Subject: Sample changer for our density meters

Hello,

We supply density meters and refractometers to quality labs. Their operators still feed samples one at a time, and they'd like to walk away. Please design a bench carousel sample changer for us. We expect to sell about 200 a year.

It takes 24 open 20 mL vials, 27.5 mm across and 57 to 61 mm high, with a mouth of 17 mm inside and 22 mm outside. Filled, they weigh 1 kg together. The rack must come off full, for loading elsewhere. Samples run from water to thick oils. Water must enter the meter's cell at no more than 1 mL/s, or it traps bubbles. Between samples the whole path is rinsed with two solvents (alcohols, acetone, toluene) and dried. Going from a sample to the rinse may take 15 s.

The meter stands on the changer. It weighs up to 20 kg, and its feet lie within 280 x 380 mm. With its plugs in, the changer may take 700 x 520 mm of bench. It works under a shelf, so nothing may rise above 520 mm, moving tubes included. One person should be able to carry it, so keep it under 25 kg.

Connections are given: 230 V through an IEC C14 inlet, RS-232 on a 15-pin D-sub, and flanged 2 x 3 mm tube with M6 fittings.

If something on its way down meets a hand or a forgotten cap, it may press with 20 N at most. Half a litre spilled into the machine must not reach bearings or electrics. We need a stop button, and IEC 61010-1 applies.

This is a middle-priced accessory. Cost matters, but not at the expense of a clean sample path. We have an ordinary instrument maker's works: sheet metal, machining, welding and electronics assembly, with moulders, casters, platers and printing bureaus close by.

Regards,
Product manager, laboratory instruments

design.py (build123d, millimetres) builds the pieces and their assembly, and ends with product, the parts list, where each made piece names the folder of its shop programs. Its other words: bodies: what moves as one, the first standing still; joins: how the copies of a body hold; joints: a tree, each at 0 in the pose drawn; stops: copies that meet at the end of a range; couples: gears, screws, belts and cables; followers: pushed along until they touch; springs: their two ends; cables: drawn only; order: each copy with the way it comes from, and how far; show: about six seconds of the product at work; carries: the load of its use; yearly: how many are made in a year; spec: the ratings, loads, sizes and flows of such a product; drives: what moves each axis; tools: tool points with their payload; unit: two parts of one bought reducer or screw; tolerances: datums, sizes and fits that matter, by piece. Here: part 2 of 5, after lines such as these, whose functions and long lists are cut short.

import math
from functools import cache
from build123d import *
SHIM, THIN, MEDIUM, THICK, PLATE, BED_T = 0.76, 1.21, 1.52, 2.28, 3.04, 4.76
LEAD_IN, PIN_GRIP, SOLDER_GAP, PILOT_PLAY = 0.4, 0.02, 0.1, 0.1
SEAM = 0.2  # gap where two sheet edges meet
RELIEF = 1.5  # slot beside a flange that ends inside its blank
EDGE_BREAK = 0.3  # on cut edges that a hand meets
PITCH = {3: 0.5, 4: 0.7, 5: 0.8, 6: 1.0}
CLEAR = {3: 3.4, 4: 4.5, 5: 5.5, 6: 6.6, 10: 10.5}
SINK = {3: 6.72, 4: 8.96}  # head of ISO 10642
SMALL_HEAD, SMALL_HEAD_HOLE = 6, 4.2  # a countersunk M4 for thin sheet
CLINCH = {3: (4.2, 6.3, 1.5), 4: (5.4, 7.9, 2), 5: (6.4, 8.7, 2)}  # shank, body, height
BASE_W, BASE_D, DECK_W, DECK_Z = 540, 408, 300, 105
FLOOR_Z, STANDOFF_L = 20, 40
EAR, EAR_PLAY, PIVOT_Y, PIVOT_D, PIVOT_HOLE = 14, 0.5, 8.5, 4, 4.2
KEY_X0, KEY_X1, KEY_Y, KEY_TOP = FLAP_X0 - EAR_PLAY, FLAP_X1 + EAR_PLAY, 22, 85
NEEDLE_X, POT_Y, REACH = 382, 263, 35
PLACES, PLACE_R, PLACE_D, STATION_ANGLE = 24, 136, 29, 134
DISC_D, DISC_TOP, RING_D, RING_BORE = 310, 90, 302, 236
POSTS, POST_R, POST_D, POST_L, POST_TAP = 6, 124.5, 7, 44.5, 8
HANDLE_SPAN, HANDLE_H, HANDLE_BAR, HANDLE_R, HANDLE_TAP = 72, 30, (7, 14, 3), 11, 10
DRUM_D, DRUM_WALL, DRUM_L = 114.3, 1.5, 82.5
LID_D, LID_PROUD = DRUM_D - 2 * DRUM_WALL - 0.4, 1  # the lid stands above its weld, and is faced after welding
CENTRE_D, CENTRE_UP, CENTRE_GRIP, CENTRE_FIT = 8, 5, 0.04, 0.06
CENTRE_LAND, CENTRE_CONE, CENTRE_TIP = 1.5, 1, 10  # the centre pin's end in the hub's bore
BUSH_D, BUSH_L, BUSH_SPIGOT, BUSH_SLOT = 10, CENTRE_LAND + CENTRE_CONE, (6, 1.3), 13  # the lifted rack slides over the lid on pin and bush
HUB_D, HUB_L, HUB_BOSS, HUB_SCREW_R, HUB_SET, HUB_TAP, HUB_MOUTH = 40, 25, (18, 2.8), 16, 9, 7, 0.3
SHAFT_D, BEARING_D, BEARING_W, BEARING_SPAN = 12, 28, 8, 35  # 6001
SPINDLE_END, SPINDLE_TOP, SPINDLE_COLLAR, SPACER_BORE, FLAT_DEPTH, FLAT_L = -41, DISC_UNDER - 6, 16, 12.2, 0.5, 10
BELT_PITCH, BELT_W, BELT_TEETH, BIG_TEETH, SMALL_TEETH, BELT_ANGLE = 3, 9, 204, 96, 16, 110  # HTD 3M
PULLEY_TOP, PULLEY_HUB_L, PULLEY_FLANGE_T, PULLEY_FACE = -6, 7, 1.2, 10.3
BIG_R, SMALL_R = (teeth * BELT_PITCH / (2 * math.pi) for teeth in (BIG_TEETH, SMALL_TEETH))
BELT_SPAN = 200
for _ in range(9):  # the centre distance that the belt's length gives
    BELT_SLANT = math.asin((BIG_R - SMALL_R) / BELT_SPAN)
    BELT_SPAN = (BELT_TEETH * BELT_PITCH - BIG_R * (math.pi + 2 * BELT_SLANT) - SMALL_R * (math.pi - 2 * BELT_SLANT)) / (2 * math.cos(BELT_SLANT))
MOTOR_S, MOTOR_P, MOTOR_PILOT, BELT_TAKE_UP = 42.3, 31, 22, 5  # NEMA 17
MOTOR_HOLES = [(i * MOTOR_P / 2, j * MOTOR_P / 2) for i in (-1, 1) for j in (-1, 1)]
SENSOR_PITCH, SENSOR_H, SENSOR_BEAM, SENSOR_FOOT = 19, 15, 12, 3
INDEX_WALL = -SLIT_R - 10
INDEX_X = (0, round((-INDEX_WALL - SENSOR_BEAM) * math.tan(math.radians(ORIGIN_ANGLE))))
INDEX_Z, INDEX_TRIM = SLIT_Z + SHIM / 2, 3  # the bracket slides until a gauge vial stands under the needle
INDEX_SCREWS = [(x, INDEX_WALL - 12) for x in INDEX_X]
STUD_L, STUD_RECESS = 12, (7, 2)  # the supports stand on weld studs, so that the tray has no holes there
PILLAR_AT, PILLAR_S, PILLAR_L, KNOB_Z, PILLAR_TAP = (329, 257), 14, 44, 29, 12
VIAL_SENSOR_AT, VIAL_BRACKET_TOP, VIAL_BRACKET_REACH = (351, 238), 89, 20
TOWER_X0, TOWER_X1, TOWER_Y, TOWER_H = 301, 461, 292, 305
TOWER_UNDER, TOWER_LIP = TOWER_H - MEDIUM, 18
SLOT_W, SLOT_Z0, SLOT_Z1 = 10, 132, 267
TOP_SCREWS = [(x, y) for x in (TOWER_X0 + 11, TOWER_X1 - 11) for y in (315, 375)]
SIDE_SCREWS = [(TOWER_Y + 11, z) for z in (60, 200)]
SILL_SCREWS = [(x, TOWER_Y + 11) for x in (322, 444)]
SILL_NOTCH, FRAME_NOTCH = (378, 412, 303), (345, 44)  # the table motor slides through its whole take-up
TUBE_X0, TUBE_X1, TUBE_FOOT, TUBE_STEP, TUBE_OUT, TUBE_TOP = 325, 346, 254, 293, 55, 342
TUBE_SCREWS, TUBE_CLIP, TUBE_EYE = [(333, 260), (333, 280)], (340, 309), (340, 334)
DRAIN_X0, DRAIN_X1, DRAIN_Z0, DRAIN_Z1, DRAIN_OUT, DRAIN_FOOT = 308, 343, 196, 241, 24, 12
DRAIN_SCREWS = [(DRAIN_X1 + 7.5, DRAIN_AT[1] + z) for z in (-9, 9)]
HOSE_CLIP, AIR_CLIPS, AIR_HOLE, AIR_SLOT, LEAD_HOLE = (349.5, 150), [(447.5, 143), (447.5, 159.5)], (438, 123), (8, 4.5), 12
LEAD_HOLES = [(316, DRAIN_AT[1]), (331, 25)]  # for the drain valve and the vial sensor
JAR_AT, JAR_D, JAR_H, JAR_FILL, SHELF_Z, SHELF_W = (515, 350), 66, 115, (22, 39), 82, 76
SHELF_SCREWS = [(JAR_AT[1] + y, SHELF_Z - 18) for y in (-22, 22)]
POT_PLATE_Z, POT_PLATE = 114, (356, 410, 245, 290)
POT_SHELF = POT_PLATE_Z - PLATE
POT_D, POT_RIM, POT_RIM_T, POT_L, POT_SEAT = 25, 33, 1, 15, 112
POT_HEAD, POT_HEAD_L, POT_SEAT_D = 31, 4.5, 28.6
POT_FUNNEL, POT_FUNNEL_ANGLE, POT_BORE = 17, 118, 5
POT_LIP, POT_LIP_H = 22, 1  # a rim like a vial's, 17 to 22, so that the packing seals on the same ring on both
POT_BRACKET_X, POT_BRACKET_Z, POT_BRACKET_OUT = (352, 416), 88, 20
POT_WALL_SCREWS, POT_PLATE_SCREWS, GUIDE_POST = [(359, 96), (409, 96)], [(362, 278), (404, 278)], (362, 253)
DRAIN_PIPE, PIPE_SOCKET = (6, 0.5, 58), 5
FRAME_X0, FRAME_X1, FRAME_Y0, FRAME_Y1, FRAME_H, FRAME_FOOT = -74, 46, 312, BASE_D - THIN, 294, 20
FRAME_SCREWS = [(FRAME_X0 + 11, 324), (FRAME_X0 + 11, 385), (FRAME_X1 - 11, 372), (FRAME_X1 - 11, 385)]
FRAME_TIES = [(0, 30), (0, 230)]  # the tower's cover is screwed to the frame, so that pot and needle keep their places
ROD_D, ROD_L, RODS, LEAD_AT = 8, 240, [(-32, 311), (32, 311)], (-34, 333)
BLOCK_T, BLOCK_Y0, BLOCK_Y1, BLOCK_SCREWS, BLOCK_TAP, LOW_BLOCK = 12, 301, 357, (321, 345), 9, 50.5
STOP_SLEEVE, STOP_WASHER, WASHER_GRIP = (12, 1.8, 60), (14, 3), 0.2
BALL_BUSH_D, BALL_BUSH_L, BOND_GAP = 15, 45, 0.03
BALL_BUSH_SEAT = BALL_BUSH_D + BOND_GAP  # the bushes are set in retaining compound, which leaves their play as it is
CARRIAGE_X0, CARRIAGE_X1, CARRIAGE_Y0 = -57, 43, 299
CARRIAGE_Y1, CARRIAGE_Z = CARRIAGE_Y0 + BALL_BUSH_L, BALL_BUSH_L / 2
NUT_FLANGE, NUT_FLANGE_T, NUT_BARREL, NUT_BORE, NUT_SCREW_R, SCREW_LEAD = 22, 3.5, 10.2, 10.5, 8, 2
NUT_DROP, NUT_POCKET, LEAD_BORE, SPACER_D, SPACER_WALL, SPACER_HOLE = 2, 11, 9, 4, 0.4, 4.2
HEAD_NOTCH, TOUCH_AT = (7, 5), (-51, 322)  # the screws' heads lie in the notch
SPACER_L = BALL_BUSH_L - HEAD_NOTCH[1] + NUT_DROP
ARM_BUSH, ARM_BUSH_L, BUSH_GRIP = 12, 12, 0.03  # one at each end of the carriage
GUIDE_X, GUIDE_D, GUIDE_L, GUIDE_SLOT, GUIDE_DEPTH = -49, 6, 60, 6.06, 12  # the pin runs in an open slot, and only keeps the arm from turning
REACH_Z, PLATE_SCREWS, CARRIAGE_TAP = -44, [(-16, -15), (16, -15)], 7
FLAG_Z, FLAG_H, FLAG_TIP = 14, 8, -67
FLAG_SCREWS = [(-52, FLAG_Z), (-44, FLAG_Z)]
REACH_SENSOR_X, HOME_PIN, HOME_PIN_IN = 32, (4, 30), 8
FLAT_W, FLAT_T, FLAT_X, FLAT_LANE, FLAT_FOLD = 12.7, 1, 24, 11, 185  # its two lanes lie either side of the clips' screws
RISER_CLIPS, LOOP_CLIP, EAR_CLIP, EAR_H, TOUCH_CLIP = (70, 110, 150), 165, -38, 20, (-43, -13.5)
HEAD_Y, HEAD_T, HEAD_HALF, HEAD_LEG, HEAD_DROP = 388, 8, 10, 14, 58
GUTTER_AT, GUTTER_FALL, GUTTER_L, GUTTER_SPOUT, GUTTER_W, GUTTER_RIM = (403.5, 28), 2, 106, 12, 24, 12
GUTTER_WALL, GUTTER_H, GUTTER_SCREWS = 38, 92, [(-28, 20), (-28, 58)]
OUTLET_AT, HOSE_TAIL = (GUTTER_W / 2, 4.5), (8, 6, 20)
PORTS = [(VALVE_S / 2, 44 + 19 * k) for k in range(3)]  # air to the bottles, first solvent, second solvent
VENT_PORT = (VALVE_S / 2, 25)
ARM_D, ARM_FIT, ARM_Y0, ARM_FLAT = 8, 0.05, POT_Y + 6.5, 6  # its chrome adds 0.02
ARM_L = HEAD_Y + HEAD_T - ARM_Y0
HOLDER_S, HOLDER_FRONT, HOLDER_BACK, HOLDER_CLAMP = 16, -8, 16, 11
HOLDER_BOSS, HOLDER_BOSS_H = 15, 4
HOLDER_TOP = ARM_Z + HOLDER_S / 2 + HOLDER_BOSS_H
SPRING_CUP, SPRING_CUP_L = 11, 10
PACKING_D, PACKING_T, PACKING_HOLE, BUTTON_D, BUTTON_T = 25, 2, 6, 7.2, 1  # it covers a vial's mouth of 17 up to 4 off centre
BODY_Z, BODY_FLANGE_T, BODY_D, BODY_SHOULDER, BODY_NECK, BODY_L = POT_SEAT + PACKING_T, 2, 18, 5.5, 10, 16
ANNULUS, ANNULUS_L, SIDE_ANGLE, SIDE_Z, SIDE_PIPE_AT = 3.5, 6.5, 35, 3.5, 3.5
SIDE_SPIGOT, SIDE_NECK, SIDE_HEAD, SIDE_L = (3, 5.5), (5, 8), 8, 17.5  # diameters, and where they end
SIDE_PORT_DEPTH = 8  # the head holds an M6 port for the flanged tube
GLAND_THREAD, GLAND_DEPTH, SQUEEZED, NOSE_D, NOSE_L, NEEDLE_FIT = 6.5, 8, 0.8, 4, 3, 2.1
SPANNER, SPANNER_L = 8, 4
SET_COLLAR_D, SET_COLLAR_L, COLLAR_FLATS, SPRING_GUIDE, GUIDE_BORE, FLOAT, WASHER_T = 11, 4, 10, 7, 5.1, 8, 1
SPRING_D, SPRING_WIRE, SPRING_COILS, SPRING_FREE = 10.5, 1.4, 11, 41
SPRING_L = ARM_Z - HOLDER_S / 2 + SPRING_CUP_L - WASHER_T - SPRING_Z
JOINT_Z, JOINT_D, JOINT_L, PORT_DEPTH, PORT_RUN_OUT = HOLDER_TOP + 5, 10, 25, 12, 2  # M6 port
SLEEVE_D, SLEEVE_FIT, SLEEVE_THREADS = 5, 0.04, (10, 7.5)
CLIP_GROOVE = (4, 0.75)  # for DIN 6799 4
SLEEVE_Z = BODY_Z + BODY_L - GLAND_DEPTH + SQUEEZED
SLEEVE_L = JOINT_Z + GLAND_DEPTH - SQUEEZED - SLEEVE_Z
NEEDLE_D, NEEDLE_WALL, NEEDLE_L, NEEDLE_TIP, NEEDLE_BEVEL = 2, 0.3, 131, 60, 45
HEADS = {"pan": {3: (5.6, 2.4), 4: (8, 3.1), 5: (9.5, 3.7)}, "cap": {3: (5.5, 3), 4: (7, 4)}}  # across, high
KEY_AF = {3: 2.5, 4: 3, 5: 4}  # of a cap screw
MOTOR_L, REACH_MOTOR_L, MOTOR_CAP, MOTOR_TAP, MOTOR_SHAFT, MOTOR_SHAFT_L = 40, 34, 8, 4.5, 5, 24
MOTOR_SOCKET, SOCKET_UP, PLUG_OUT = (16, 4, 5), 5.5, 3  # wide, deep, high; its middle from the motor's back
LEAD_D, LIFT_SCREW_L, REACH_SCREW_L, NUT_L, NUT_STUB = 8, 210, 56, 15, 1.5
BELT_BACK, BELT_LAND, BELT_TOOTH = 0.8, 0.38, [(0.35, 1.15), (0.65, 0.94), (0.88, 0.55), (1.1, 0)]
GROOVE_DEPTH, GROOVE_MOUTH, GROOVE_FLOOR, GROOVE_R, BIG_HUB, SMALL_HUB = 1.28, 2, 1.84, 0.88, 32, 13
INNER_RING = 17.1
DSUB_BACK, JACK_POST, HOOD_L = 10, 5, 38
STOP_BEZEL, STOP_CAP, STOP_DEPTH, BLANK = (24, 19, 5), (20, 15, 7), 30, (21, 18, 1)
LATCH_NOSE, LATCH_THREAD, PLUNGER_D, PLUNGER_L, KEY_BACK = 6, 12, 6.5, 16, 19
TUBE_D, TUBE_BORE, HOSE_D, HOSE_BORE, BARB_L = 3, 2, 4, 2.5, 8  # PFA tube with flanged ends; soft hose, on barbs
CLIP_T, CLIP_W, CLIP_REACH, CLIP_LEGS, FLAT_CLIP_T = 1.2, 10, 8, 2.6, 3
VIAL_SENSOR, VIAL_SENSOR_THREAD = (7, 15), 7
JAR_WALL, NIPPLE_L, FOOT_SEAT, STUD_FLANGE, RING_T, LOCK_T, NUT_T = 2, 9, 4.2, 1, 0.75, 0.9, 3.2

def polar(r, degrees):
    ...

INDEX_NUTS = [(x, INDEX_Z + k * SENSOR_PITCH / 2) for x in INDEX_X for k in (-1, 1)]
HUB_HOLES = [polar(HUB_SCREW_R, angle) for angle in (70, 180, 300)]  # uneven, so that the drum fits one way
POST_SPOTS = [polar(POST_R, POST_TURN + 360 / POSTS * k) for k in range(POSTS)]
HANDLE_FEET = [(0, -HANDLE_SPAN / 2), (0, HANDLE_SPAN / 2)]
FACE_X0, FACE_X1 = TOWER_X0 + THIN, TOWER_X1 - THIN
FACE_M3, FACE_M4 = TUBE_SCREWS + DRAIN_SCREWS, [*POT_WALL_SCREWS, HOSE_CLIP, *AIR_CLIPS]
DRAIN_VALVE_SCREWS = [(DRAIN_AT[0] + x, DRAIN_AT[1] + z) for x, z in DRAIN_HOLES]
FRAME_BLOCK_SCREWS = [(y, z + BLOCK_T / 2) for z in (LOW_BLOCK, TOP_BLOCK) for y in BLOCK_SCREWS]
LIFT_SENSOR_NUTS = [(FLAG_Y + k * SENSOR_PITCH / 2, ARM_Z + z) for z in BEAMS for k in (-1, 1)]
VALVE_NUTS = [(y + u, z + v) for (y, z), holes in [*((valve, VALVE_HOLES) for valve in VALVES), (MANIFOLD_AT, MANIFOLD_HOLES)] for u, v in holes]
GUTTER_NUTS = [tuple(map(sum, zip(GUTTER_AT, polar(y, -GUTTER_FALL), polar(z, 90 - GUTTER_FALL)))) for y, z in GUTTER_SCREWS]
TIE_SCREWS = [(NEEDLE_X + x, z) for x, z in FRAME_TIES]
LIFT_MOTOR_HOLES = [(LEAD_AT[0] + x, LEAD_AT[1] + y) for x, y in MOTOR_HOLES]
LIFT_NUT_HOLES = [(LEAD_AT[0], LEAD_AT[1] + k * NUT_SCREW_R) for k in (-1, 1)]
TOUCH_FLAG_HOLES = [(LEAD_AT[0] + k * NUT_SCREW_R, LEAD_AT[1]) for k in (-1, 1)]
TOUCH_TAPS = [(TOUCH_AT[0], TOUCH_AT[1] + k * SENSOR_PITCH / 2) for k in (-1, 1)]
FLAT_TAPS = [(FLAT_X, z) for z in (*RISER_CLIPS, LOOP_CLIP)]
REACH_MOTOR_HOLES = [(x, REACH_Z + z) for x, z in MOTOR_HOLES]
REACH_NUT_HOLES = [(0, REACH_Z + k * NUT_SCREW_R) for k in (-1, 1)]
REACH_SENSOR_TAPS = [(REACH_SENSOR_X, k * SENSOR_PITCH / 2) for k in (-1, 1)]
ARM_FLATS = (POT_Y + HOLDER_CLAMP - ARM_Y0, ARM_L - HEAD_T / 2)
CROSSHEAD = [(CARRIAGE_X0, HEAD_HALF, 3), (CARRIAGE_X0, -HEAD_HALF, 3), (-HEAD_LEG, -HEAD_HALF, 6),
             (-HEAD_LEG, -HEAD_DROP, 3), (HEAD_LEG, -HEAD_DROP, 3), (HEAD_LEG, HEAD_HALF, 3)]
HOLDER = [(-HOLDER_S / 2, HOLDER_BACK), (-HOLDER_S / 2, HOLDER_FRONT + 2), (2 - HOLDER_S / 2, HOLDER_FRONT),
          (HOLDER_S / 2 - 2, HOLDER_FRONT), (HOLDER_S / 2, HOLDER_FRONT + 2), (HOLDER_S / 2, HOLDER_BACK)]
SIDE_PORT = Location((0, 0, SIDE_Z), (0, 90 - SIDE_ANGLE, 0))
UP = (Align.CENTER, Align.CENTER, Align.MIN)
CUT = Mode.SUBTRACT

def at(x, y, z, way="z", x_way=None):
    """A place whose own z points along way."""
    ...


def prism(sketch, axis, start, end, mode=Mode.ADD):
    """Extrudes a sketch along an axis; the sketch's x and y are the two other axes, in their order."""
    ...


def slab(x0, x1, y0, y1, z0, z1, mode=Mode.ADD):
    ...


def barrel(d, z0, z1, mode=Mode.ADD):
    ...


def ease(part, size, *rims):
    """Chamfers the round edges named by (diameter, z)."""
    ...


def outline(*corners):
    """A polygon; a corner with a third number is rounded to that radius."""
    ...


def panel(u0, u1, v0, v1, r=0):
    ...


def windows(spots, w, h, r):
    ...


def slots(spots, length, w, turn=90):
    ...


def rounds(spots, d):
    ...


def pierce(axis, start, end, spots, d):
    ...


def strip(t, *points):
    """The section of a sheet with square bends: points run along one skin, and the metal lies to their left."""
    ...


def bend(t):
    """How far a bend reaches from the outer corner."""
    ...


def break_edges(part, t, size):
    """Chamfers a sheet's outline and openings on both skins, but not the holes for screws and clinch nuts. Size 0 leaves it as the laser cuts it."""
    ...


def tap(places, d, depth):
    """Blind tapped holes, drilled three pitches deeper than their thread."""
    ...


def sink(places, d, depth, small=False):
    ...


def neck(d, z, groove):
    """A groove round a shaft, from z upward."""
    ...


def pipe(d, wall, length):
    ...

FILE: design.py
def make_index_bracket():
    x0, x1 = INDEX_X[0] - 8, INDEX_X[1] + 8
    with BuildPart() as part:
        prism(strip(MEDIUM, (INDEX_WALL, INDEX_Z - SENSOR_PITCH / 2 - 5), (INDEX_WALL, -BED_T), (INDEX_WALL - 20, -BED_T)), "x", x0, x1)
        pierce("y", INDEX_WALL - MEDIUM, INDEX_WALL, INDEX_NUTS, CLINCH[3][0])
        prism(slots(INDEX_SCREWS, CLEAR[4] + INDEX_TRIM, CLEAR[4], 0), "z", -BED_T - MEDIUM, -BED_T, CUT)
    return part.part


def make_drum():
    return pipe(DRUM_D, DRUM_WALL, DRUM_L)


def make_slot_cover():
    """Welded all round under the lid's slot, it makes a closed pocket of it."""
    with BuildPart() as part:
        prism(slots(HANDLE_FEET[:1], BUSH_SLOT + 6, BUSH_D + 6), "z", -SHIM, 0)
    return part.part


def make_drum_lid(stock=0, t=PLATE):
    """The rack's bush drops into its one slot, which is radial, so that it only sets the angle. stock, t: on the slot and as a sheet, before milling."""
    with BuildPart() as part:
        barrel(LID_D, 0, t)
        barrel(HUB_BOSS[0] + 0.2, 0, t, CUT)
        prism(slots(HANDLE_FEET[:1], BUSH_SLOT - 2 * stock, BUSH_D - 2 * stock), "z", 0, t, CUT)
        sink([at(x, y, t) for x, y in HUB_HOLES], 3, t)
    return part.part


# ---------------------------------------------------------------- rack
def make_disc(edge=EDGE_BREAK):
    with BuildPart() as part:
        with BuildSketch():
            Circle(DISC_D / 2)
            with PolarLocations(PLACE_R, PLACES):
                Circle(PLACE_D / 2, mode=CUT)
        extrude(amount=MEDIUM)
        if edge:
            ease(part, edge, *[(d, z) for d in (DISC_D, PLACE_D) for z in (0, MEDIUM)])
        for spots, d in (([(0, 0)], CENTRE_D), (POST_SPOTS, CLEAR[3]), (HANDLE_FEET[:1], BUSH_SPIGOT[0])):
            pierce("z", 0, MEDIUM, spots, d)
        sink([at(*HANDLE_FEET[1], 0, "-z")], 4, MEDIUM, small=True)
    return part.part


def make_ring(edge=EDGE_BREAK):
    with BuildPart() as part:
        barrel(RING_D, 0, THICK)
        barrel(RING_BORE, 0, THICK, CUT)
        if edge:
            ease(part, edge, *[(d, z) for d in (RING_D, RING_BORE) for z in (0, THICK)])
        sink([at(x, y, 0, "-z") for x, y in POST_SPOTS], 3, THICK)
    return part.part


def make_post():
    with BuildPart() as part:
        barrel(POST_D, 0, POST_L)
        ease(part, 0.3, (POST_D, 0), (POST_D, POST_L))
        tap([at(0, 0, 0, "-z"), at(0, 0, POST_L)], 3, POST_TAP)
    return part.part


def make_handle():
    half = HANDLE_SPAN / 2
    with BuildPart() as part:
        with BuildLine(Plane.YZ) as bow:
            FilletPolyline((-half, 0), (-half, HANDLE_H), (half, HANDLE_H), (half, 0), radius=HANDLE_R)
        with BuildSketch():
            with Locations((0, -half)):
                RectangleRounded(HANDLE_BAR[1], HANDLE_BAR[0], HANDLE_BAR[2])
        sweep(path=bow.line)
        tap([at(x, y, 0, "-z") for x, y in HANDLE_FEET], 4, HANDLE_TAP)
    return part.part


def make_centre_pin():
    """It is pressed into the disc from below, at z = 0, and its cone finds the hub's bore."""
    land, stub, top = SHAFT_D - CENTRE_FIT, CENTRE_D - CENTRE_FIT, MEDIUM + CENTRE_UP
    with BuildPart() as part:
        with Locations((0, 0, -CENTRE_LAND - CENTRE_CONE)):
            Cone(CENTRE_TIP / 2, land / 2, CENTRE_CONE, align=UP)
        barrel(land, -CENTRE_LAND, 0)
        barrel(CENTRE_D + CENTRE_GRIP, 0, MEDIUM)
        with Locations((0, 0, MEDIUM)):
            Cone((CENTRE_D + CENTRE_GRIP) / 2, stub / 2, LEAD_IN, align=UP)
        barrel(stub, MEDIUM + LEAD_IN, top)
        ease(part, 0.5, (stub, top))
    return part.part


def make_locating_bush():
    d, (spigot, high) = BUSH_D - CENTRE_FIT, BUSH_SPIGOT
    with BuildPart() as part:
        barrel(d, -BUSH_L, 0)
        barrel(spigot - CENTRE_FIT / 2, 0, high)
        ease(part, 1, (d, -BUSH_L))
        sink([at(0, 0, -BUSH_L, "-z")], 4, BUSH_L + high, small=True)
    return part.part


def make_sensor_pillar():
    with BuildPart() as part:
        Box(PILLAR_S, PILLAR_S, PILLAR_L, align=UP)
        tap([at(0, 0, 0, "-z")], 4, PILLAR_TAP)
        pierce("y", -PILLAR_S, PILLAR_S, [(0, KNOB_Z - THIN)], 4)
    return part.part


def make_sensor_bracket():
    x0, x1, back = PILLAR_AT[0] - PILLAR_S / 2, PILLAR_AT[0] + PILLAR_S / 2, PILLAR_AT[1] - PILLAR_S / 2
    front, tip, root = back - VIAL_BRACKET_REACH, VIAL_SENSOR_AT[0] + 7, back - 5
    with BuildPart() as part:
        prism(strip(MEDIUM, (back, KNOB_Z - 14), (back, VIAL_BRACKET_TOP), (front, VIAL_BRACKET_TOP)), "x", x0, x1)
        prism(outline((x1, front), (tip - 6, front), (tip, front + 6), (tip, root, 2), (x1, root)), "z", VIAL_BRACKET_TOP - MEDIUM, VIAL_BRACKET_TOP)
        prism(slots([(PILLAR_AT[0], KNOB_Z)], 16, CLEAR[4]), "y", back - MEDIUM, back, CUT)
        pierce("z", VIAL_BRACKET_TOP - MEDIUM, VIAL_BRACKET_TOP, [VIAL_SENSOR_AT], 6.2)
    return part.part


# ---------------------------------------------------------------- tower
def make_tower_front(edge=EDGE_BREAK):
    x0, x1, b = FACE_X0, FACE_X1, bend(MEDIUM) + SEAM
    lip, inner = TOWER_Y + TOWER_LIP, TOWER_Y + MEDIUM
    with BuildPart() as part:
        prism(strip(MEDIUM, (BASE_D, TOWER_H), (TOWER_Y, TOWER_H), (TOWER_Y, 0), (lip, 0)), "x", x0 + b, x1 - b)
        prism(strip(MEDIUM, (x0, lip), (x0, TOWER_Y), (x1, TOWER_Y), (x1, lip)), "z", b, TOWER_H - 5)
        slab(TOWER_X0, TOWER_X1, TOWER_Y + b, BASE_D, TOWER_UNDER, TOWER_H)  # the top laps over the cover's walls
        prism(panel(*SILL_NOTCH, lip + 5, 3), "z", 0, MEDIUM, CUT)
        prism(slots([(NEEDLE_X, (SLOT_Z0 + SLOT_Z1) / 2)], SLOT_Z1 - SLOT_Z0, SLOT_W), "y", TOWER_Y, inner, CUT)
        prism(slots([AIR_HOLE], *AIR_SLOT), "y", TOWER_Y, inner, CUT)
        for spots, d in ((FACE_M3, CLINCH[3][0]), (FACE_M4, CLINCH[4][0]), (LEAD_HOLES, LEAD_HOLE)):
            pierce("y", TOWER_Y, inner, spots, d)
        pierce("x", x0, x1, SIDE_SCREWS, CLINCH[4][0])
        pierce("z", 0, MEDIUM, SILL_SCREWS, CLINCH[4][0])
        pierce("z", TOWER_UNDER, TOWER_H, TOP_SCREWS, CLEAR[4] + 0.5)
        break_edges(part, MEDIUM, edge)
    return part.part


def make_tower_cover(edge=EDGE_BREAK):
    shoulder, y0, y1 = TOWER_UNDER - bend(THIN), TOWER_Y + 4, BASE_D - 6
    wall, sill = NEEDLE_X + FRAME_X1 + THICK, GUTTER_AT[1]
    with BuildPart() as part:
        prism(strip(THIN, (TOWER_X1, TOWER_Y), (TOWER_X1, BASE_D), (TOWER_X0, BASE_D), (TOWER_X0, TOWER_Y)), "z", SEAM, shoulder - 1)
        prism(strip(THIN, (TOWER_X0 + TOWER_LIP, TOWER_UNDER), (TOWER_X0, TOWER_UNDER), (TOWER_X0, shoulder - 1)), "y", y0, y1)
        prism(strip(THIN, (TOWER_X1, shoulder - 1), (TOWER_X1, TOWER_UNDER), (TOWER_X1 - TOWER_LIP, TOWER_UNDER)), "y", y0, y1)
        slab(TOWER_X0 + 4, TOWER_X1 - 4, BASE_D - THIN, BASE_D, shoulder - 1, TOWER_UNDER - SEAM)
        prism(slots([((TOWER_X0 + TOWER_X1) / 2, TOWER_H - 25 - 8 * k) for k in range(4)], 80, 3, 0), "y", BASE_D - THIN, BASE_D, CUT)  # vents
        prism(panel(wall - 1.5, wall + GUTTER_W + 1.5, sill - 3, sill + GUTTER_H + 2, 2), "y", BASE_D - THIN, BASE_D, CUT)  # for gutter and ports
        pierce("y", BASE_D - THIN, BASE_D, TIE_SCREWS, CLEAR[4] + 1.5)
        pierce("x", TOWER_X0, TOWER_X1, SIDE_SCREWS, CLEAR[4] + 0.5)
        pierce("x", TOWER_X1 - THIN, TOWER_X1, SHELF_SCREWS, CLINCH[4][0])
        pierce("z", TOWER_UNDER - THIN, TOWER_UNDER, TOP_SCREWS, CLINCH[4][0])
        break_edges(part, THIN, edge)
    return part.part


def make_tube_bracket():
    front = TOWER_Y - TUBE_OUT
    with BuildPart() as part:
        prism(strip(MEDIUM, (TOWER_Y, TUBE_FOOT), (TOWER_Y, TUBE_STEP), (front + MEDIUM, TUBE_STEP), (front + MEDIUM, TUBE_TOP)), "x", TUBE_X0, TUBE_X1)
        ends = part.edges().filter_by(Axis.Y).group_by(Axis.Z)
        fillet(ends[0] + ends[-1], 2.5)
        pierce("y", TOWER_Y - MEDIUM, TOWER_Y, TUBE_SCREWS, CLEAR[3])
        pierce("y", front, front + MEDIUM, [TUBE_CLIP], CLEAR[4])
        pierce("y", front, front + MEDIUM, [TUBE_EYE], 3)
    return part.part


def make_valve_bracket():
    front, foot = TOWER_Y - DRAIN_OUT, DRAIN_X1 + DRAIN_FOOT
    with BuildPart() as part:
        prism(strip(MEDIUM, (DRAIN_X0, front), (DRAIN_X1, front), (DRAIN_X1, TOWER_Y - MEDIUM), (foot, TOWER_Y - MEDIUM)), "z", DRAIN_Z0, DRAIN_Z1)
        for z in (DRAIN_Z0, DRAIN_Z1 - 4):  # the foot is the narrower leg
            slab(DRAIN_X1 - MEDIUM, foot, TOWER_Y - 8, TOWER_Y, z, z + 4, CUT)
        pierce("y", front, front + MEDIUM, DRAIN_VALVE_SCREWS, CLEAR[3])
        pierce("y", TOWER_Y - MEDIUM, TOWER_Y, DRAIN_SCREWS, CLEAR[3])
    return part.part


def make_jar_shelf():
    y0, y1 = JAR_AT[1] - SHELF_W / 2, JAR_AT[1] + SHELF_W / 2
    with BuildPart() as part:
        prism(strip(MEDIUM, (JAR_AT[0], SHELF_Z), (TOWER_X1, SHELF_Z), (TOWER_X1, SHELF_Z - 28)), "y", y0, y1)
        prism(rounds([JAR_AT], SHELF_W), "z", SHELF_Z - MEDIUM, SHELF_Z)
        pierce("z", SHELF_Z - MEDIUM, SHELF_Z, [JAR_AT], CLEAR[10])
        pierce("x", TOWER_X1, TOWER_X1 + MEDIUM, SHELF_SCREWS, CLEAR[4])
    return part.part


def make_pot_bracket():
    with BuildPart() as part:
        prism(strip(THICK, (TOWER_Y, POT_BRACKET_Z), (TOWER_Y, POT_SHELF), (TOWER_Y - POT_BRACKET_OUT, POT_SHELF)), "x", *POT_BRACKET_X)
        pierce("z", POT_SHELF - THICK, POT_SHELF, [(NEEDLE_X, POT_Y)], POT_HEAD + 3)
        pierce("z", POT_SHELF - THICK, POT_SHELF, POT_PLATE_SCREWS, CLEAR[4])
        pierce("y", TOWER_Y - THICK, TOWER_Y, POT_WALL_SCREWS, CLEAR[4])
    return part.part


def make_pot_plate():
    with BuildPart() as part:
        prism(panel(*POT_PLATE, 2), "z", POT_SHELF, POT_PLATE_Z)
        for spots, d in (([(NEEDLE_X, POT_Y)], POT_HEAD + 0.2), (POT_PLATE_SCREWS, CLEAR[4] + 0.5), ([GUIDE_POST], CLEAR[3])):
            pierce("z", POT_SHELF, POT_PLATE_Z, spots, d)
    return part.part


def make_rinse_pot():
    seat, funnel = POT_SEAT - POT_PLATE_Z, (POT_FUNNEL - POT_BORE) / 2 / math.tan(math.radians(POT_FUNNEL_ANGLE / 2))
    with BuildPart() as part:
        barrel(POT_RIM, 0, POT_RIM_T)
        barrel(POT_HEAD, -POT_HEAD_L, 0)
        barrel(POT_D, -POT_L, -POT_HEAD_L)
        barrel(POT_SEAT_D, seat - POT_LIP_H, POT_RIM_T, CUT)
        barrel(POT_LIP, seat - POT_LIP_H, seat)
        with Locations((0, 0, seat - funnel)):
            Cone(POT_BORE / 2, POT_FUNNEL / 2, funnel, align=UP, mode=CUT)
        barrel(POT_BORE, -POT_L, seat, CUT)
        barrel(DRAIN_PIPE[0] + SOLDER_GAP, -POT_L, PIPE_SOCKET - POT_L, CUT)
        ease(part, 0.5, (POT_D, -POT_L), (POT_SEAT_D, POT_RIM_T))
    return part.part


def make_drain_pipe():
    return pipe(*DRAIN_PIPE)


# ---------------------------------------------------------------- lift and reach
def make_lift_frame():
    left, right, b = FRAME_X0 - THICK, FRAME_X1 + THICK, bend(THICK) + 1
    with BuildPart() as part:
        prism(strip(THICK, (right, FRAME_Y0), (right, FRAME_Y1), (left, FRAME_Y1), (left, FRAME_Y0)), "z", b, FRAME_H)
        prism(strip(THICK, (left, b), (left, 0), (FRAME_X0 + FRAME_FOOT, 0)), "y", FRAME_Y0, FRAME_Y1 - 8)
        prism(strip(THICK, (FRAME_X1 - FRAME_FOOT, 0), (right, 0), (right, b)), "y", FRAME_SCREWS[2][1] - 7, FRAME_Y1 - 8)  # clears the table motor
        prism(panel(FRAME_Y0 - 5, FRAME_NOTCH[0], 0, FRAME_NOTCH[1], 3), "x", FRAME_X1, right, CUT)
        prism(windows([(FRAME_X0 + 36, z) for z in (80, 215)], 48, 115, 10), "y", FRAME_Y1 - THICK, FRAME_Y1, CUT)
        pierce("y", FRAME_Y1 - THICK, FRAME_Y1, FLAT_TAPS, 3)
        pierce("y", FRAME_Y1 - THICK, FRAME_Y1, FRAME_TIES, CLINCH[4][0])
        pierce("x", left, right, FRAME_BLOCK_SCREWS, CLEAR[4])
        pierce("x", left, FRAME_X0, LIFT_SENSOR_NUTS, CLINCH[3][0])
        pierce("x", FRAME_X1, right, VALVE_NUTS, CLINCH[3][0])
        pierce("x", FRAME_X1, right, GUTTER_NUTS, CLINCH[4][0])
        pierce("z", 0, THICK, FRAME_SCREWS, CLINCH[4][0])
    return part.part


def make_drip_gutter():
    """Every solvent joint in the tower lies over it. Its back wall, at y = 0, carries the four unions."""
    b = bend(THIN)
    with BuildPart() as part:
        prism(strip(THIN, (0, GUTTER_RIM), (0, 0), (GUTTER_W, 0), (GUTTER_W, GUTTER_RIM)), "y", -GUTTER_L, GUTTER_SPOUT)
        slab(0, THIN, -GUTTER_WALL, -b - 1, GUTTER_RIM, GUTTER_H)
        prism(strip(THIN, (GUTTER_W, 0), (0, 0), (0, -b - 1)), "z", GUTTER_RIM + 2 * RELIEF, GUTTER_H)
        pierce("x", 0, THIN, GUTTER_SCREWS, CLEAR[4])
        pierce("y", -THIN, 0, [*PORTS, VENT_PORT], CLEAR[10])
    return part.part


def make_gutter_end(outlet=False):
    with BuildPart() as part:
        prism(outline((0, 0, bend(THIN)), (GUTTER_W, 0, bend(THIN)), (GUTTER_W, GUTTER_RIM), (0, GUTTER_RIM)), "y", 0, THIN)
        if outlet:
            pierce("y", 0, THIN, [OUTLET_AT], HOSE_TAIL[1])
    return part.part


def make_end_block():
    with BuildPart() as part:
        slab(FRAME_X0, FRAME_X1, BLOCK_Y0, BLOCK_Y1, 0, BLOCK_T)
        for spots, d in ((RODS, ROD_D), ([LEAD_AT], MOTOR_PILOT + PILOT_PLAY), (LIFT_MOTOR_HOLES, CLEAR[3])):
            pierce("z", 0, BLOCK_T, spots, d)
        ease(part, LEAD_IN, (ROD_D, BLOCK_T))
        pierce("y", BLOCK_Y0, RODS[0][1], [(x, BLOCK_T / 2) for x, _ in RODS], 4)
        tap([at(x, y, BLOCK_T / 2, way) for x, way in ((FRAME_X0, "-x"), (FRAME_X1, "x")) for y in BLOCK_SCREWS], 4, BLOCK_TAP)
    return part.part


def make_stop_sleeve():
    return pipe(*STOP_SLEEVE)


def make_stop_washer():
    return pipe(STOP_WASHER[0], (STOP_WASHER[0] - ROD_D + WASHER_GRIP) / 2, STOP_WASHER[1])

def make_carriage():
    with BuildPart() as part:
        slab(CARRIAGE_X0, CARRIAGE_X1, CARRIAGE_Y0, CARRIAGE_Y1, -CARRIAGE_Z, CARRIAGE_Z)
        for spots, d in ((RODS, BALL_BUSH_SEAT), ([LEAD_AT], LEAD_BORE), (LIFT_NUT_HOLES, SPACER_HOLE)):
            pierce("z", -CARRIAGE_Z, CARRIAGE_Z, spots, d)
        pierce("z", -CARRIAGE_Z, NUT_POCKET - CARRIAGE_Z, [LEAD_AT], NUT_BORE)
        prism(slots(LIFT_NUT_HOLES[1:], 4 * NUT_SCREW_R + HEAD_NOTCH[0], HEAD_NOTCH[0]), "z", CARRIAGE_Z - HEAD_NOTCH[1], CARRIAGE_Z, CUT)
        pierce("y", CARRIAGE_Y0, CARRIAGE_Y1, [(0, 0)], ARM_BUSH)
        slab(CARRIAGE_X0, CARRIAGE_X0 + GUIDE_DEPTH, CARRIAGE_Y0, CARRIAGE_Y1, -GUIDE_SLOT / 2, GUIDE_SLOT / 2, CUT)
        ease(part, LEAD_IN, (BALL_BUSH_SEAT, CARRIAGE_Z))
        tap([at(x, CARRIAGE_Y1, z, "y") for x, z in PLATE_SCREWS], 4, CARRIAGE_TAP + 1)
        tap([at(x, CARRIAGE_Y1, z, "y") for x, z in FLAG_SCREWS + REACH_SENSOR_TAPS], 3, CARRIAGE_TAP)
        tap([at(TOUCH_CLIP[0], CARRIAGE_Y1, TOUCH_CLIP[1], "y")], 4, CARRIAGE_TAP)
        tap([at(x, y, -CARRIAGE_Z, "-z") for x, y in TOUCH_TAPS], 3, CARRIAGE_TAP)
    return part.part


def make_nut_spacer():
    return pipe(SPACER_D, SPACER_WALL, SPACER_L)


def make_touch_flag():
    """It lies under the lift nut's flange, at z = 0; its blade hangs just short of the beam."""
    (x, y), wall = LEAD_AT, TOUCH_AT[1] - SHIM / 2
    x0, x1, edge = x - NUT_FLANGE / 2, x + NUT_FLANGE / 2, NUT_FLANGE_T - SENSOR_BEAM + NUT_DROP / 2
    with BuildPart() as part:
        prism(strip(SHIM, (y + NUT_SCREW_R, 0), (wall, 0), (wall, edge)), "x", x0, x1)
        slab(TOUCH_AT[0] - 4, x0, wall, wall + SHIM, edge, edge + 4.5)
        pierce("z", -SHIM, 0, [LEAD_AT], NUT_BORE)
        pierce("z", -SHIM, 0, TOUCH_FLAG_HOLES, CLEAR[3])
    return part.part


def make_motor_plate():
    with BuildPart() as part:
        prism(panel(-23, 23, REACH_Z - 22, PLATE_SCREWS[0][1] + 6.5, 3), "y", 0, PLATE)
        prism(panel(0, CARRIAGE_X1, EAR_CLIP - EAR_H / 2, EAR_CLIP + EAR_H / 2, 3), "y", 0, PLATE)
        for spots, d in (([(0, REACH_Z)], MOTOR_PILOT + 0.4), (REACH_MOTOR_HOLES, CLEAR[3]), (PLATE_SCREWS, CLEAR[4] + 0.5), ([(FLAT_X, EAR_CLIP)], 3)):
            pierce("y", 0, PLATE, spots, d)
    return part.part


def make_lift_flag():
    with BuildPart() as part:
        prism(panel(FLAG_TIP, FLAG_SCREWS[1][0] + 5, FLAG_Z - FLAG_H / 2, FLAG_Z + FLAG_H / 2, 1), "y", 0, SHIM)
        pierce("y", 0, SHIM, FLAG_SCREWS, CLEAR[3])
    return part.part


def make_crosshead():
    with BuildPart() as part:
        prism(outline(*CROSSHEAD), "y", 0, HEAD_T)
        for spots, d in (([(0, 0)], ARM_D), ([(GUIDE_X, 0)], GUIDE_D - PIN_GRIP), ([(0, REACH_Z)], NUT_BORE), (REACH_NUT_HOLES, CLEAR[3])):
            pierce("y", 0, HEAD_T, spots, d)
        pierce("z", 0, HEAD_HALF, [(0, HEAD_T / 2)], 4)
        pierce("x", 0, HEAD_LEG, [(HEAD_T / 2, 0)], HOME_PIN[0] - PIN_GRIP)
    return part.part


def make_needle_arm():
    """Its axis is z, the holder's end at z = 0; the flats look along +x."""
    d = ARM_D - ARM_FIT
    with BuildPart() as part:
        barrel(d, 0, ARM_L)
        ease(part, LEAD_IN, (d, 0), (d, ARM_L))
        for z in ARM_FLATS:
            slab(ARM_D / 2 - FLAT_DEPTH, ARM_D, -ARM_D, ARM_D, z - ARM_FLAT / 2, z + ARM_FLAT / 2, CUT)
    return part.part


# ---------------------------------------------------------------- needle unit
def make_needle_holder():
    half = HOLDER_S / 2
    with BuildPart() as part:
        prism(outline(*HOLDER), "z", -half, half)
        barrel(HOLDER_BOSS, half, half + HOLDER_BOSS_H)
        barrel(SLEEVE_D, -half, half + HOLDER_BOSS_H, CUT)
        barrel(SPRING_CUP, -half, SPRING_CUP_L - half, CUT)
        pierce("y", ARM_Y0 - POT_Y, HOLDER_BACK, [(0, 0)], ARM_D)
        pierce("z", 0, half, [(0, HOLDER_CLAMP)], 3)
    return part.part


def make_needle():
    with BuildPart() as part:
        add(pipe(NEEDLE_D, NEEDLE_WALL, NEEDLE_L + NEEDLE_D).moved(Location((0, 0, -NEEDLE_D))))
        split(bisect_by=Plane.XY.rotated((0, -NEEDLE_BEVEL, 0)), keep=Keep.TOP)
    return part.part


def make_needle_sleeve():
    d = SLEEVE_D - SLEEVE_FIT
    with BuildPart() as part:
        with BuildSketch(Plane.XZ):
            side = [(NEEDLE_FIT / 2, 0), (NOSE_D / 2, 0), (NOSE_D / 2, NOSE_L), (d / 2, NOSE_L + (d - NOSE_D) / 2)]
            Polygon(*side, *[(r, SLEEVE_L - z) for r, z in side[::-1]], align=None)
        revolve(axis=Axis.Z)
        neck(d, HOLDER_TOP - SLEEVE_Z, CLIP_GROOVE)
        barrel(NEEDLE_FIT, 0, SLEEVE_L, CUT)
    return part.part


def gland(z, way):
    """An M5 socket with spanner flats. The sleeve's plain nose reaches past the tap's lead, and squeezes an O-ring round the needle."""
    with Locations(at(0, 0, z, way)):
        barrel(SLEEVE_D, -GLAND_THREAD, 0, CUT)
        barrel(SLEEVE_D - PITCH[5], -GLAND_DEPTH, 0, CUT)
        for y in (SPANNER / 2, -3 * SPANNER / 2):
            slab(-SPANNER, SPANNER, y, y + SPANNER, -SPANNER_L, 0, CUT)


def tube_port(z, depth):
    """A flat-bottom M6 port for flanged tube, from z down."""
    barrel(6, z - depth + PORT_RUN_OUT, z, CUT)
    barrel(6 - PITCH[6], z - depth, z, CUT)


def make_packing_body():
    cone = (BODY_D - BODY_NECK) / 2 / math.tan(math.radians(SIDE_ANGLE))  # the side hole starts square to it
    end = -PACKING_T - BUTTON_T
    with BuildPart() as part:
        barrel(BUTTON_D, end, -PACKING_T)  # the face packing is buttoned over it
        ease(part, 0.5, (BUTTON_D, end))
        barrel(PACKING_HOLE, -PACKING_T, 0)
        barrel(PACKING_D, 0, BODY_FLANGE_T)
        barrel(BODY_D, BODY_FLANGE_T, BODY_SHOULDER)
        with Locations((0, 0, BODY_SHOULDER)):
            Cone(BODY_D / 2, BODY_NECK / 2, cone, align=UP)
        barrel(BODY_NECK, BODY_SHOULDER, BODY_L)
        barrel(NEEDLE_FIT, 0, BODY_L, CUT)
        barrel(ANNULUS, end, ANNULUS_L, CUT)
        gland(BODY_L, "z")
        with Locations(SIDE_PORT):
            barrel(SIDE_SPIGOT[0] + SOLDER_GAP, SIDE_PIPE_AT, BODY_D, CUT)
            barrel(TUBE_BORE, 0, BODY_D, CUT)
    return part.part


def make_side_pipe():
    with BuildPart() as part:
        barrel(SIDE_SPIGOT[0], 0, SIDE_SPIGOT[1])
        barrel(SIDE_NECK[0], SIDE_SPIGOT[1], SIDE_NECK[1])
        barrel(SIDE_HEAD, SIDE_NECK[1], SIDE_L)
        ease(part, 0.3, (SIDE_HEAD, SIDE_NECK[1]), (SIDE_HEAD, SIDE_L))
        barrel(TUBE_BORE, 0, SIDE_L, CUT)
        tube_port(SIDE_L, SIDE_PORT_DEPTH)
    return part.part


def make_face_packing():
    # A wear piece, cut from the stock of bottle-cap liners: closed-cell polyethylene foam. Its solid polyethylene skins aren't drawn
    return pipe(PACKING_D, (PACKING_D - PACKING_HOLE) / 2, PACKING_T)


def make_set_collar():
    """It runs on the sleeve's M5 thread, and is jammed against the packing body with two spanners to lock the lower gland."""
    top = SET_COLLAR_L + SPRING_L - FLOAT  # the guide's end stops the needle's float
    with BuildPart() as part:
        barrel(SET_COLLAR_D, 0, SET_COLLAR_L)
        barrel(SPRING_GUIDE, SET_COLLAR_L, top)
        barrel(SLEEVE_D, 0, SET_COLLAR_L, CUT)
        barrel(GUIDE_BORE, SET_COLLAR_L, top, CUT)
        ease(part, 0.3, (SET_COLLAR_D, 0), (SPRING_GUIDE, top))
        for y in (COLLAR_FLATS / 2, -3 * COLLAR_FLATS / 2):
            slab(-COLLAR_FLATS, COLLAR_FLATS, y, y + COLLAR_FLATS, 0, SET_COLLAR_L, CUT)
    return part.part


def make_needle_spring():
    return pipe(SPRING_D, SPRING_WIRE, SPRING_L)


def make_needle_joint():
    with BuildPart() as part:
        barrel(JOINT_D, 0, JOINT_L)
        ease(part, 0.5, (JOINT_D, 0), (JOINT_D, JOINT_L))
        barrel(NEEDLE_FIT, 0, JOINT_L, CUT)
        gland(0, "-z")
        tube_port(JOINT_L, PORT_DEPTH)
    return part.part


# ---------------------------------------------------------------- bought: fasteners
def hexagon(af, z0, z1, mode=Mode.ADD):
    with BuildSketch() as section:
        RegularPolygon(af / 2, 6, major_radius=False)
    prism(section.sketch, "z", z0, z1, mode)


@cache
def make_screw(head, d, length):
    with BuildPart() as part:
        barrel(d, -length, 0)
        ease(part, 0.6 * PITCH[d], (d, -length))
        if head == "set":
            hexagon(d / 2, -d / 2, 0, CUT)
        elif head in ("countersunk", "small head"):
            r = (SINK[d] if head == "countersunk" else SMALL_HEAD) / 2
            with Locations((0, 0, -r)):
                Cone(0, r, r, align=UP)
            hexagon(KEY_AF[d] - 0.5, -0.45 * d, 0, CUT)
        else:
            across, high = HEADS[head][d]
            barrel(across, 0, high)
            fillet(part.edges().group_by(Axis.Z)[-1], {"pan": 0.55, "cap": 0.1}[head] * high)
            if head == "pan":
                slab(-0.5 * d, 0.5 * d, -0.1 * d, 0.1 * d, 0.4 * high, high, CUT)
                slab(-0.1 * d, 0.1 * d, -0.5 * d, 0.5 * d, 0.4 * high, high, CUT)
            else:
                hexagon(KEY_AF[d], 0.4 * high, high, CUT)
    return part.part


@cache
def make_nut(d, af, high):
    """Nuts and hexagon standoffs."""
    with BuildPart() as part:
        barrel(1.16 * af, 0, high)
        ease(part, min(0.07 * af, 0.3 * high), (1.16 * af, 0), (1.16 * af, high))
        hexagon(af, 0, high, Mode.INTERSECT)
        barrel(d, 0, high, CUT)
    return part.part


@cache
def make_sleeve(d, bore, length):
    """Washers, spacers and plain bushes."""
    return pipe(d, (d - bore) / 2, length)


@cache
def make_pin(d, length, lead):
    with BuildPart() as part:
        barrel(d, 0, length)
        ease(part, lead, (d, 0), (d, length))
    return part.part


@cache
def make_clinch_nut(d):
    shank, body, high = CLINCH[d]
    with BuildPart() as part:
        barrel(shank, -0.9, 0)
        barrel(body, 0, high)
        barrel(d, -0.9, high, CUT)
    return part.part


def make_weld_bush(tapped, d, length):
    with BuildPart() as part:
        barrel(d + 1.5, 0, STUD_FLANGE)
        barrel(d, 0, length)
        barrel(tapped, STUD_FLANGE / 2, length, CUT)
    return part.part


@cache
def make_weld_stud():
    with BuildPart() as part:
        barrel(5.5, 0, STUD_FLANGE)
        barrel(3.5, STUD_FLANGE, 2)
        barrel(4, 2, STUD_L)
        ease(part, 0.4, (4, STUD_L))
    return part.part


@cache
def make_lock_washer():
    """Drawn pressed flat."""
    with BuildPart() as part:
        add(make_sleeve(7.6, 4.6, LOCK_T))
        with Locations(Location((3.8, 0, LOCK_T / 2), (30, 0, 0))):
            Box(3.8, 0.3, 4 * LOCK_T, mode=CUT)
    return part.part


@cache
def make_earth_stud():
    with BuildPart() as part:
        barrel(4, 0, 12)
        ease(part, 0.45, (4, 12))
    return part.part


def make_jack_post():
    with BuildPart() as part:
        hexagon(5, 0, JACK_POST)
        barrel(3, -5, 0)
        barrel(3, 1, JACK_POST, CUT)
    return part.part


def make_thumb_screw():
    with BuildPart() as part:
        barrel(16, 6, 9.5)
        ease(part, 0.4, (16, 6), (16, 9.5))
        with Locations((0, 0, 8)), PolarLocations(8, 46):
            Box(0.6, 0.6, 4, rotation=(0, 0, 45), mode=CUT)  # knurl
        barrel(8, 0, 6)
        barrel(4, -10, 0)
        ease(part, 0.4, (4, -10))
    return part.part


@cache
def make_retainer():
    """A push-on washer, whose teeth bite a plain pin."""
    with BuildPart() as part:
        barrel(11, 0, 0.3)
        with Locations((0, 0, 0.3)):
            Cone(4, PIVOT_D / 2 + 0.3, 1, align=UP)
        barrel(PIVOT_D - 0.1, 0, 2, CUT)
    return part.part


def make_e_clip(groove, outside, t):
    with BuildPart() as part:
        add(make_sleeve(outside, groove, t))
        prism(outline((0, -0.42 * groove), (outside, -0.6 * groove), (outside, 0.6 * groove), (0, 0.42 * groove)), "z", 0, t, CUT)
    return part.part


def make_circlip(outside, bore, t, lug_r, gap):
    """Drawn in its groove; the lugs' holes lie on the radius lug_r."""
    lugs = [(k * (gap / 2 + 1.7), -math.sqrt(lug_r ** 2 - (gap / 2 + 1.7) ** 2)) for k in (-1, 1)]
    with BuildPart() as part:
        add(make_sleeve(outside, bore, t))
        prism(rounds(lugs, 3.2), "z", 0, t)
        slab(-gap / 2, gap / 2, -outside, 0, 0, t, CUT)
        pierce("z", 0, t, lugs, 1.7)
    return part.part


# ---------------------------------------------------------------- bought: drives
@cache
def make_motor(length, shaft):
    """Its face is at z = 0, and the socket for its leads looks along -y."""
    with BuildPart() as part:
        with Locations((0, 0, -length)):
            Box(MOTOR_S, MOTOR_S, length, align=UP)
        chamfer(part.edges().filter_by(Axis.Z), 4.5)
        barrel(MOTOR_PILOT, 0, 2)
        barrel(shaft + 0.1, 1 - MOTOR_CAP, 2, CUT)
        pierce("z", -MOTOR_TAP, 0, MOTOR_HOLES, 3)
        pierce("z", -length, 1.2 - length, MOTOR_HOLES, 5.6)
        with Locations((0, -MOTOR_S / 2, SOCKET_UP - length)):
            Box(*MOTOR_SOCKET, align=(Align.CENTER, Align.MIN, Align.CENTER), mode=CUT)
    return part.part


@cache
def make_motor_plug():
    """Its lead leaves at z = PLUG_OUT."""
    w, deep, high = MOTOR_SOCKET
    with BuildPart() as part:
        slab(-(w + PIN_GRIP) / 2, (w + PIN_GRIP) / 2, -(high + PIN_GRIP) / 2, (high + PIN_GRIP) / 2, -deep, PLUG_OUT)
    return part.part


def make_motor_shaft():
    with BuildPart() as part:
        barrel(MOTOR_SHAFT, 1.2 - MOTOR_CAP, MOTOR_SHAFT_L)
        ease(part, 0.3, (MOTOR_SHAFT, MOTOR_SHAFT_L))
        slab(MOTOR_SHAFT / 2 - FLAT_DEPTH, MOTOR_SHAFT, -MOTOR_SHAFT, MOTOR_SHAFT, MOTOR_SHAFT_L - 15, MOTOR_SHAFT_L, CUT)
    return part.part


def make_lead_screw(length):
    with BuildPart() as part:
        barrel(LEAD_D, 1.2 - MOTOR_CAP, length)
        ease(part, 0.8, (LEAD_D, length))
    return part.part


@cache
def make_lead_nut():
    """The flange seats at z = 0; the barrel points up."""
    with BuildPart() as part:
        barrel(NUT_FLANGE, -NUT_FLANGE_T, 0)
        barrel(NUT_BARREL, -NUT_FLANGE_T - NUT_STUB, NUT_L - NUT_FLANGE_T - NUT_STUB)
        barrel(LEAD_D + 0.1, -NUT_L, NUT_L, CUT)
        pierce("z", -NUT_FLANGE_T, 0, [polar(NUT_SCREW_R, 90 * k) for k in range(4)], 3)
    return part.part


def make_pulley(teeth, bore, hub, screw):
    """Its set screw and one groove lie along +x."""
    r, low = teeth * BELT_PITCH / (2 * math.pi) - BELT_LAND, PULLEY_HUB_L + PULLEY_FLANGE_T
    groove = outline((0.3, GROOVE_MOUTH / 2), (-GROOVE_DEPTH, GROOVE_FLOOR / 2, GROOVE_R), (-GROOVE_DEPTH, -GROOVE_FLOOR / 2, GROOVE_R), (0.3, -GROOVE_MOUTH / 2))
    with BuildPart() as part:
        with BuildSketch(Plane.XY.offset(low)):
            Circle(r)
            with PolarLocations(r, teeth):
                add(groove, mode=CUT)
        extrude(amount=PULLEY_FACE)
        barrel(hub, 0, PULLEY_HUB_L)
        for z in (PULLEY_HUB_L, low + PULLEY_FACE):
            barrel(2 * r + 3.5, z, z + PULLEY_FLANGE_T)
        barrel(bore, 0, 3 * PULLEY_FACE, CUT)
        pierce("x", 0, hub, [(0, PULLEY_HUB_L / 2)], screw)
    return part.part


BELT_RUN = BELT_SPAN * math.cos(BELT_SLANT)
BELT_START = 90 - math.degrees(BELT_SLANT)  # where the belt leaves the big pulley, from the line of centres
BELT_PHASE = (math.radians(STATION_ANGLE - BELT_ANGLE - BELT_START) * -BIG_R) % BELT_PITCH  # from there to the first tooth
MOTOR_TURN = BELT_START - math.degrees((BELT_PHASE - BELT_RUN) % BELT_PITCH / SMALL_R)  # a groove of the small pulley


def on_belt(s, h):
    """The point s along the loop, clockwise from BELT_START, and h outside the pitch line."""
    a, small_wrap = BELT_SLANT, SMALL_R * (math.pi - 2 * BELT_SLANT)
    if s < BELT_RUN:
        return (BIG_R + h) * math.sin(a) + s * math.cos(a), (BIG_R + h) * math.cos(a) - s * math.sin(a)
    if s < BELT_RUN + small_wrap:
        x, y = polar(SMALL_R + h, BELT_START - math.degrees((s - BELT_RUN) / SMALL_R))
        return BELT_SPAN + x, y
    if s < 2 * BELT_RUN + small_wrap:
        x, y = on_belt(2 * BELT_RUN + small_wrap - s, h)
        return x, -y
    return polar(BIG_R + h, -BELT_START - math.degrees((s - 2 * BELT_RUN - small_wrap) / BIG_R))


def make_belt():
    tooth = [(-u, depth) for u, depth in BELT_TOOTH[::-1]] + BELT_TOOTH
    loop = BELT_TEETH * BELT_PITCH
    inside = [on_belt((BELT_PHASE + k * BELT_PITCH + u) % loop, -BELT_LAND - depth) for k in range(BELT_TEETH) for u, depth in tooth]
    (x0, y0), (x1, y1) = on_belt(0, BELT_BACK), on_belt(BELT_RUN, BELT_BACK)
    with BuildPart() as part:
        with BuildSketch():
            with BuildLine():
                Line((x0, y0), (x1, y1))
                ThreePointArc((x1, y1), (BELT_SPAN + SMALL_R + BELT_BACK, 0), (x1, -y1))
                Line((x1, -y1), (x0, -y0))
                ThreePointArc((x0, -y0), (-BIG_R - BELT_BACK, 0), (x0, y0))
            make_face()
            Polygon(*inside[::-1], align=None, mode=CUT)
        extrude(amount=BELT_W / 2, both=True)
    return part.part


@cache
def make_outer_ring():
    with BuildPart() as part:
        add(make_sleeve(BEARING_D, INNER_RING + 0.2, BEARING_W))
        ease(part, 0.3, (BEARING_D, 0), (BEARING_D, BEARING_W))
    return part.part


@cache
def make_ball_bush():
    with BuildPart() as part:
        add(make_pin(BALL_BUSH_D, BALL_BUSH_L, 0.3))
        for z in (5, BALL_BUSH_L - 6.1):
            barrel(BALL_BUSH_D, z, z + 1.1, CUT)
            barrel(14.3, z, z + 1.1)
        barrel(ROD_D + 0.04, 0, BALL_BUSH_L, CUT)
    return part.part


@cache
def make_bronze_bush():
    """Drawn at its size as sold outside, and as closed on the mandrel inside."""
    d = ARM_BUSH + BUSH_GRIP
    with BuildPart() as part:
        add(make_sleeve(d, ARM_D, ARM_BUSH_L))
        ease(part, LEAD_IN, *[(across, z) for across in (d, ARM_D) for z in (0, ARM_BUSH_L)])
    return part.part


@cache
def make_slot_sensor():
    """Its slot runs along y."""
    with BuildPart() as part:
        prism(windows([(0, 0)], SENSOR_PITCH + 6, 7, 1), "z", 0, SENSOR_FOOT)
        slab(-6.4, 6.4, -3.5, 3.5, 0, SENSOR_H)
        slab(-2.5, 2.5, -3.5, 3.5, 4.5, SENSOR_H, CUT)
        pierce("z", 0, SENSOR_FOOT, [(k * SENSOR_PITCH / 2, 0) for k in (-1, 1)], 3.2)
    return part.part


def make_vial_sensor():
    d, high = VIAL_SENSOR
    with BuildPart() as part:
        barrel(d, 0, high)
        barrel(6, -VIAL_SENSOR_THREAD, 0)
        ease(part, 0.5, (d, high))
        pierce("x", d / 2 - 0.6, d, [(0, high - 4)], 3.5)  # window
    return part.part


# ---------------------------------------------------------------- bought: panel parts and supply
@cache
def make_foot():
    with BuildPart() as part:
        with Locations((0, 0, -FLOOR_Z)):
            Cone(12.5, 15, FLOOR_Z, align=UP)
        fillet(part.edges().group_by(Axis.Z)[0], 1.5)
        barrel(5.3, -FLOOR_Z, 0, CUT)
        barrel(11, -FLOOR_Z, -FOOT_SEAT, CUT)
    return part.part


@cache
def make_grommet(hole, bore, outside, flange, sheet):
    with BuildPart() as part:
        barrel(outside, 0, flange)
        barrel(outside, -sheet - flange, -sheet)
        fillet(part.edges(), 0.4 * flange)
        barrel(hole, -sheet, 0)
        barrel(bore, -sheet - flange, flange, CUT)
    return part.part


@cache
def make_p_clip(d):
    """Its screw is at the origin; the tube runs along y, on the side of -x."""
    eye, half = (-CLIP_REACH - d / 2, CLIP_T + d / 2), CLIP_W / 2
    with BuildPart() as part:
        prism(outline((eye[0], -half), (half, -half, 4), (half, half, 4), (eye[0], half)), "z", 0, CLIP_LEGS)
        prism(rounds([eye], d + 2 * CLIP_T), "y", -half, half)
        pierce("y", -half, half, [eye], d)
        slab(eye[0], half, -half, half, CLIP_T, CLIP_LEGS - CLIP_T, CUT)
        barrel(4.4, 0, CLIP_LEGS, CUT)
    return part.part


@cache
def make_flat_clip():
    """Its screw is at the origin; the flat cable runs along y, on the side of -x."""
    half = FLAT_W / 2 + 0.15
    with BuildPart() as part:
        prism(panel(-FLAT_LANE - half - 1.5, 3.5, -CLIP_W / 2, CLIP_W / 2, 1), "z", 0, FLAT_CLIP_T)
        slab(-FLAT_LANE - half, half - FLAT_LANE, -CLIP_W, CLIP_W, 0, FLAT_T, CUT)
        barrel(CLEAR[3], 0, FLAT_CLIP_T, CUT)
    return part.part


@cache
def make_lamp():
    with BuildPart() as part:
        barrel(5, 0, 8.6)
        fillet(part.edges().group_by(Axis.Z)[-1], 2.4)
        barrel(5.8, 0, 1)
        for x in (-1.27, 1.27):
            slab(x - 0.25, x + 0.25, -0.25, 0.25, -4, 0)
    return part.part


@cache
def make_key():
    with BuildPart() as part:
        for d, z0, z1 in ((9.5, -14, -THIN), (7, -THIN, 4), (4, 4, 9)):
            barrel(d, z0, z1)
        for x in (-3, 2):
            slab(x, x + 1, -0.3, 0.3, -KEY_BACK, -14)
    return part.part


def make_latch():
    nose = KEY_Y - LATCH_NOSE
    with BuildPart() as part:
        barrel(14, 0, nose)
        ease(part, 0.8, (14, nose))
        barrel(10, -LATCH_THREAD, 0)
        barrel(PLUNGER_D + 0.1, 2, nose, CUT)
        barrel(PLUNGER_D + 2.1, 2, KEY_Y - MEDIUM - PLUNGER_L + 2, CUT)
    return part.part


def make_latch_plunger():
    with BuildPart() as part:
        add(make_pin(PLUNGER_D, PLUNGER_L, 0.4))
        barrel(PLUNGER_D + 2, PLUNGER_L - 2, PLUNGER_L)
    return part.part


def make_stop_switch():
    with BuildPart() as part:
        prism(windows([(0, 0)], *STOP_BEZEL[:2], 1), "z", 0, STOP_BEZEL[2])
        prism(windows([(0, 0)], STOP_CAP[0] + 0.2, STOP_CAP[1] + 0.2, 0.7), "z", 1, STOP_BEZEL[2], CUT)
        barrel(16, -12, 0)
        barrel(14.5, 6 - STOP_DEPTH, -12)
        for x in (-3.5, 3):
            slab(x, x + 0.5, -1.4, 1.4, -STOP_DEPTH, 6 - STOP_DEPTH)
    return part.part


def make_stop_cap():
    with BuildPart() as part:
        prism(windows([(0, 0)], *STOP_CAP[:2], 0.6), "z", 3, STOP_CAP[2])
        fillet(part.edges().group_by(Axis.Z)[-1], 0.5)
        barrel(8, 1, 3)
    return part.part


def snap_legs(hole, sheet):
    barrel(hole - 0.1, -sheet, 0)
    with Locations((0, 0, -sheet - 2)):
        Cone(hole / 2 - 0.4, hole / 2 + 0.4, 2, align=UP)  # barb
    barrel(hole - 2, -sheet - 2, 0, CUT)
    slab(-0.75, 0.75, -hole, hole, -sheet - 2, 0, CUT)
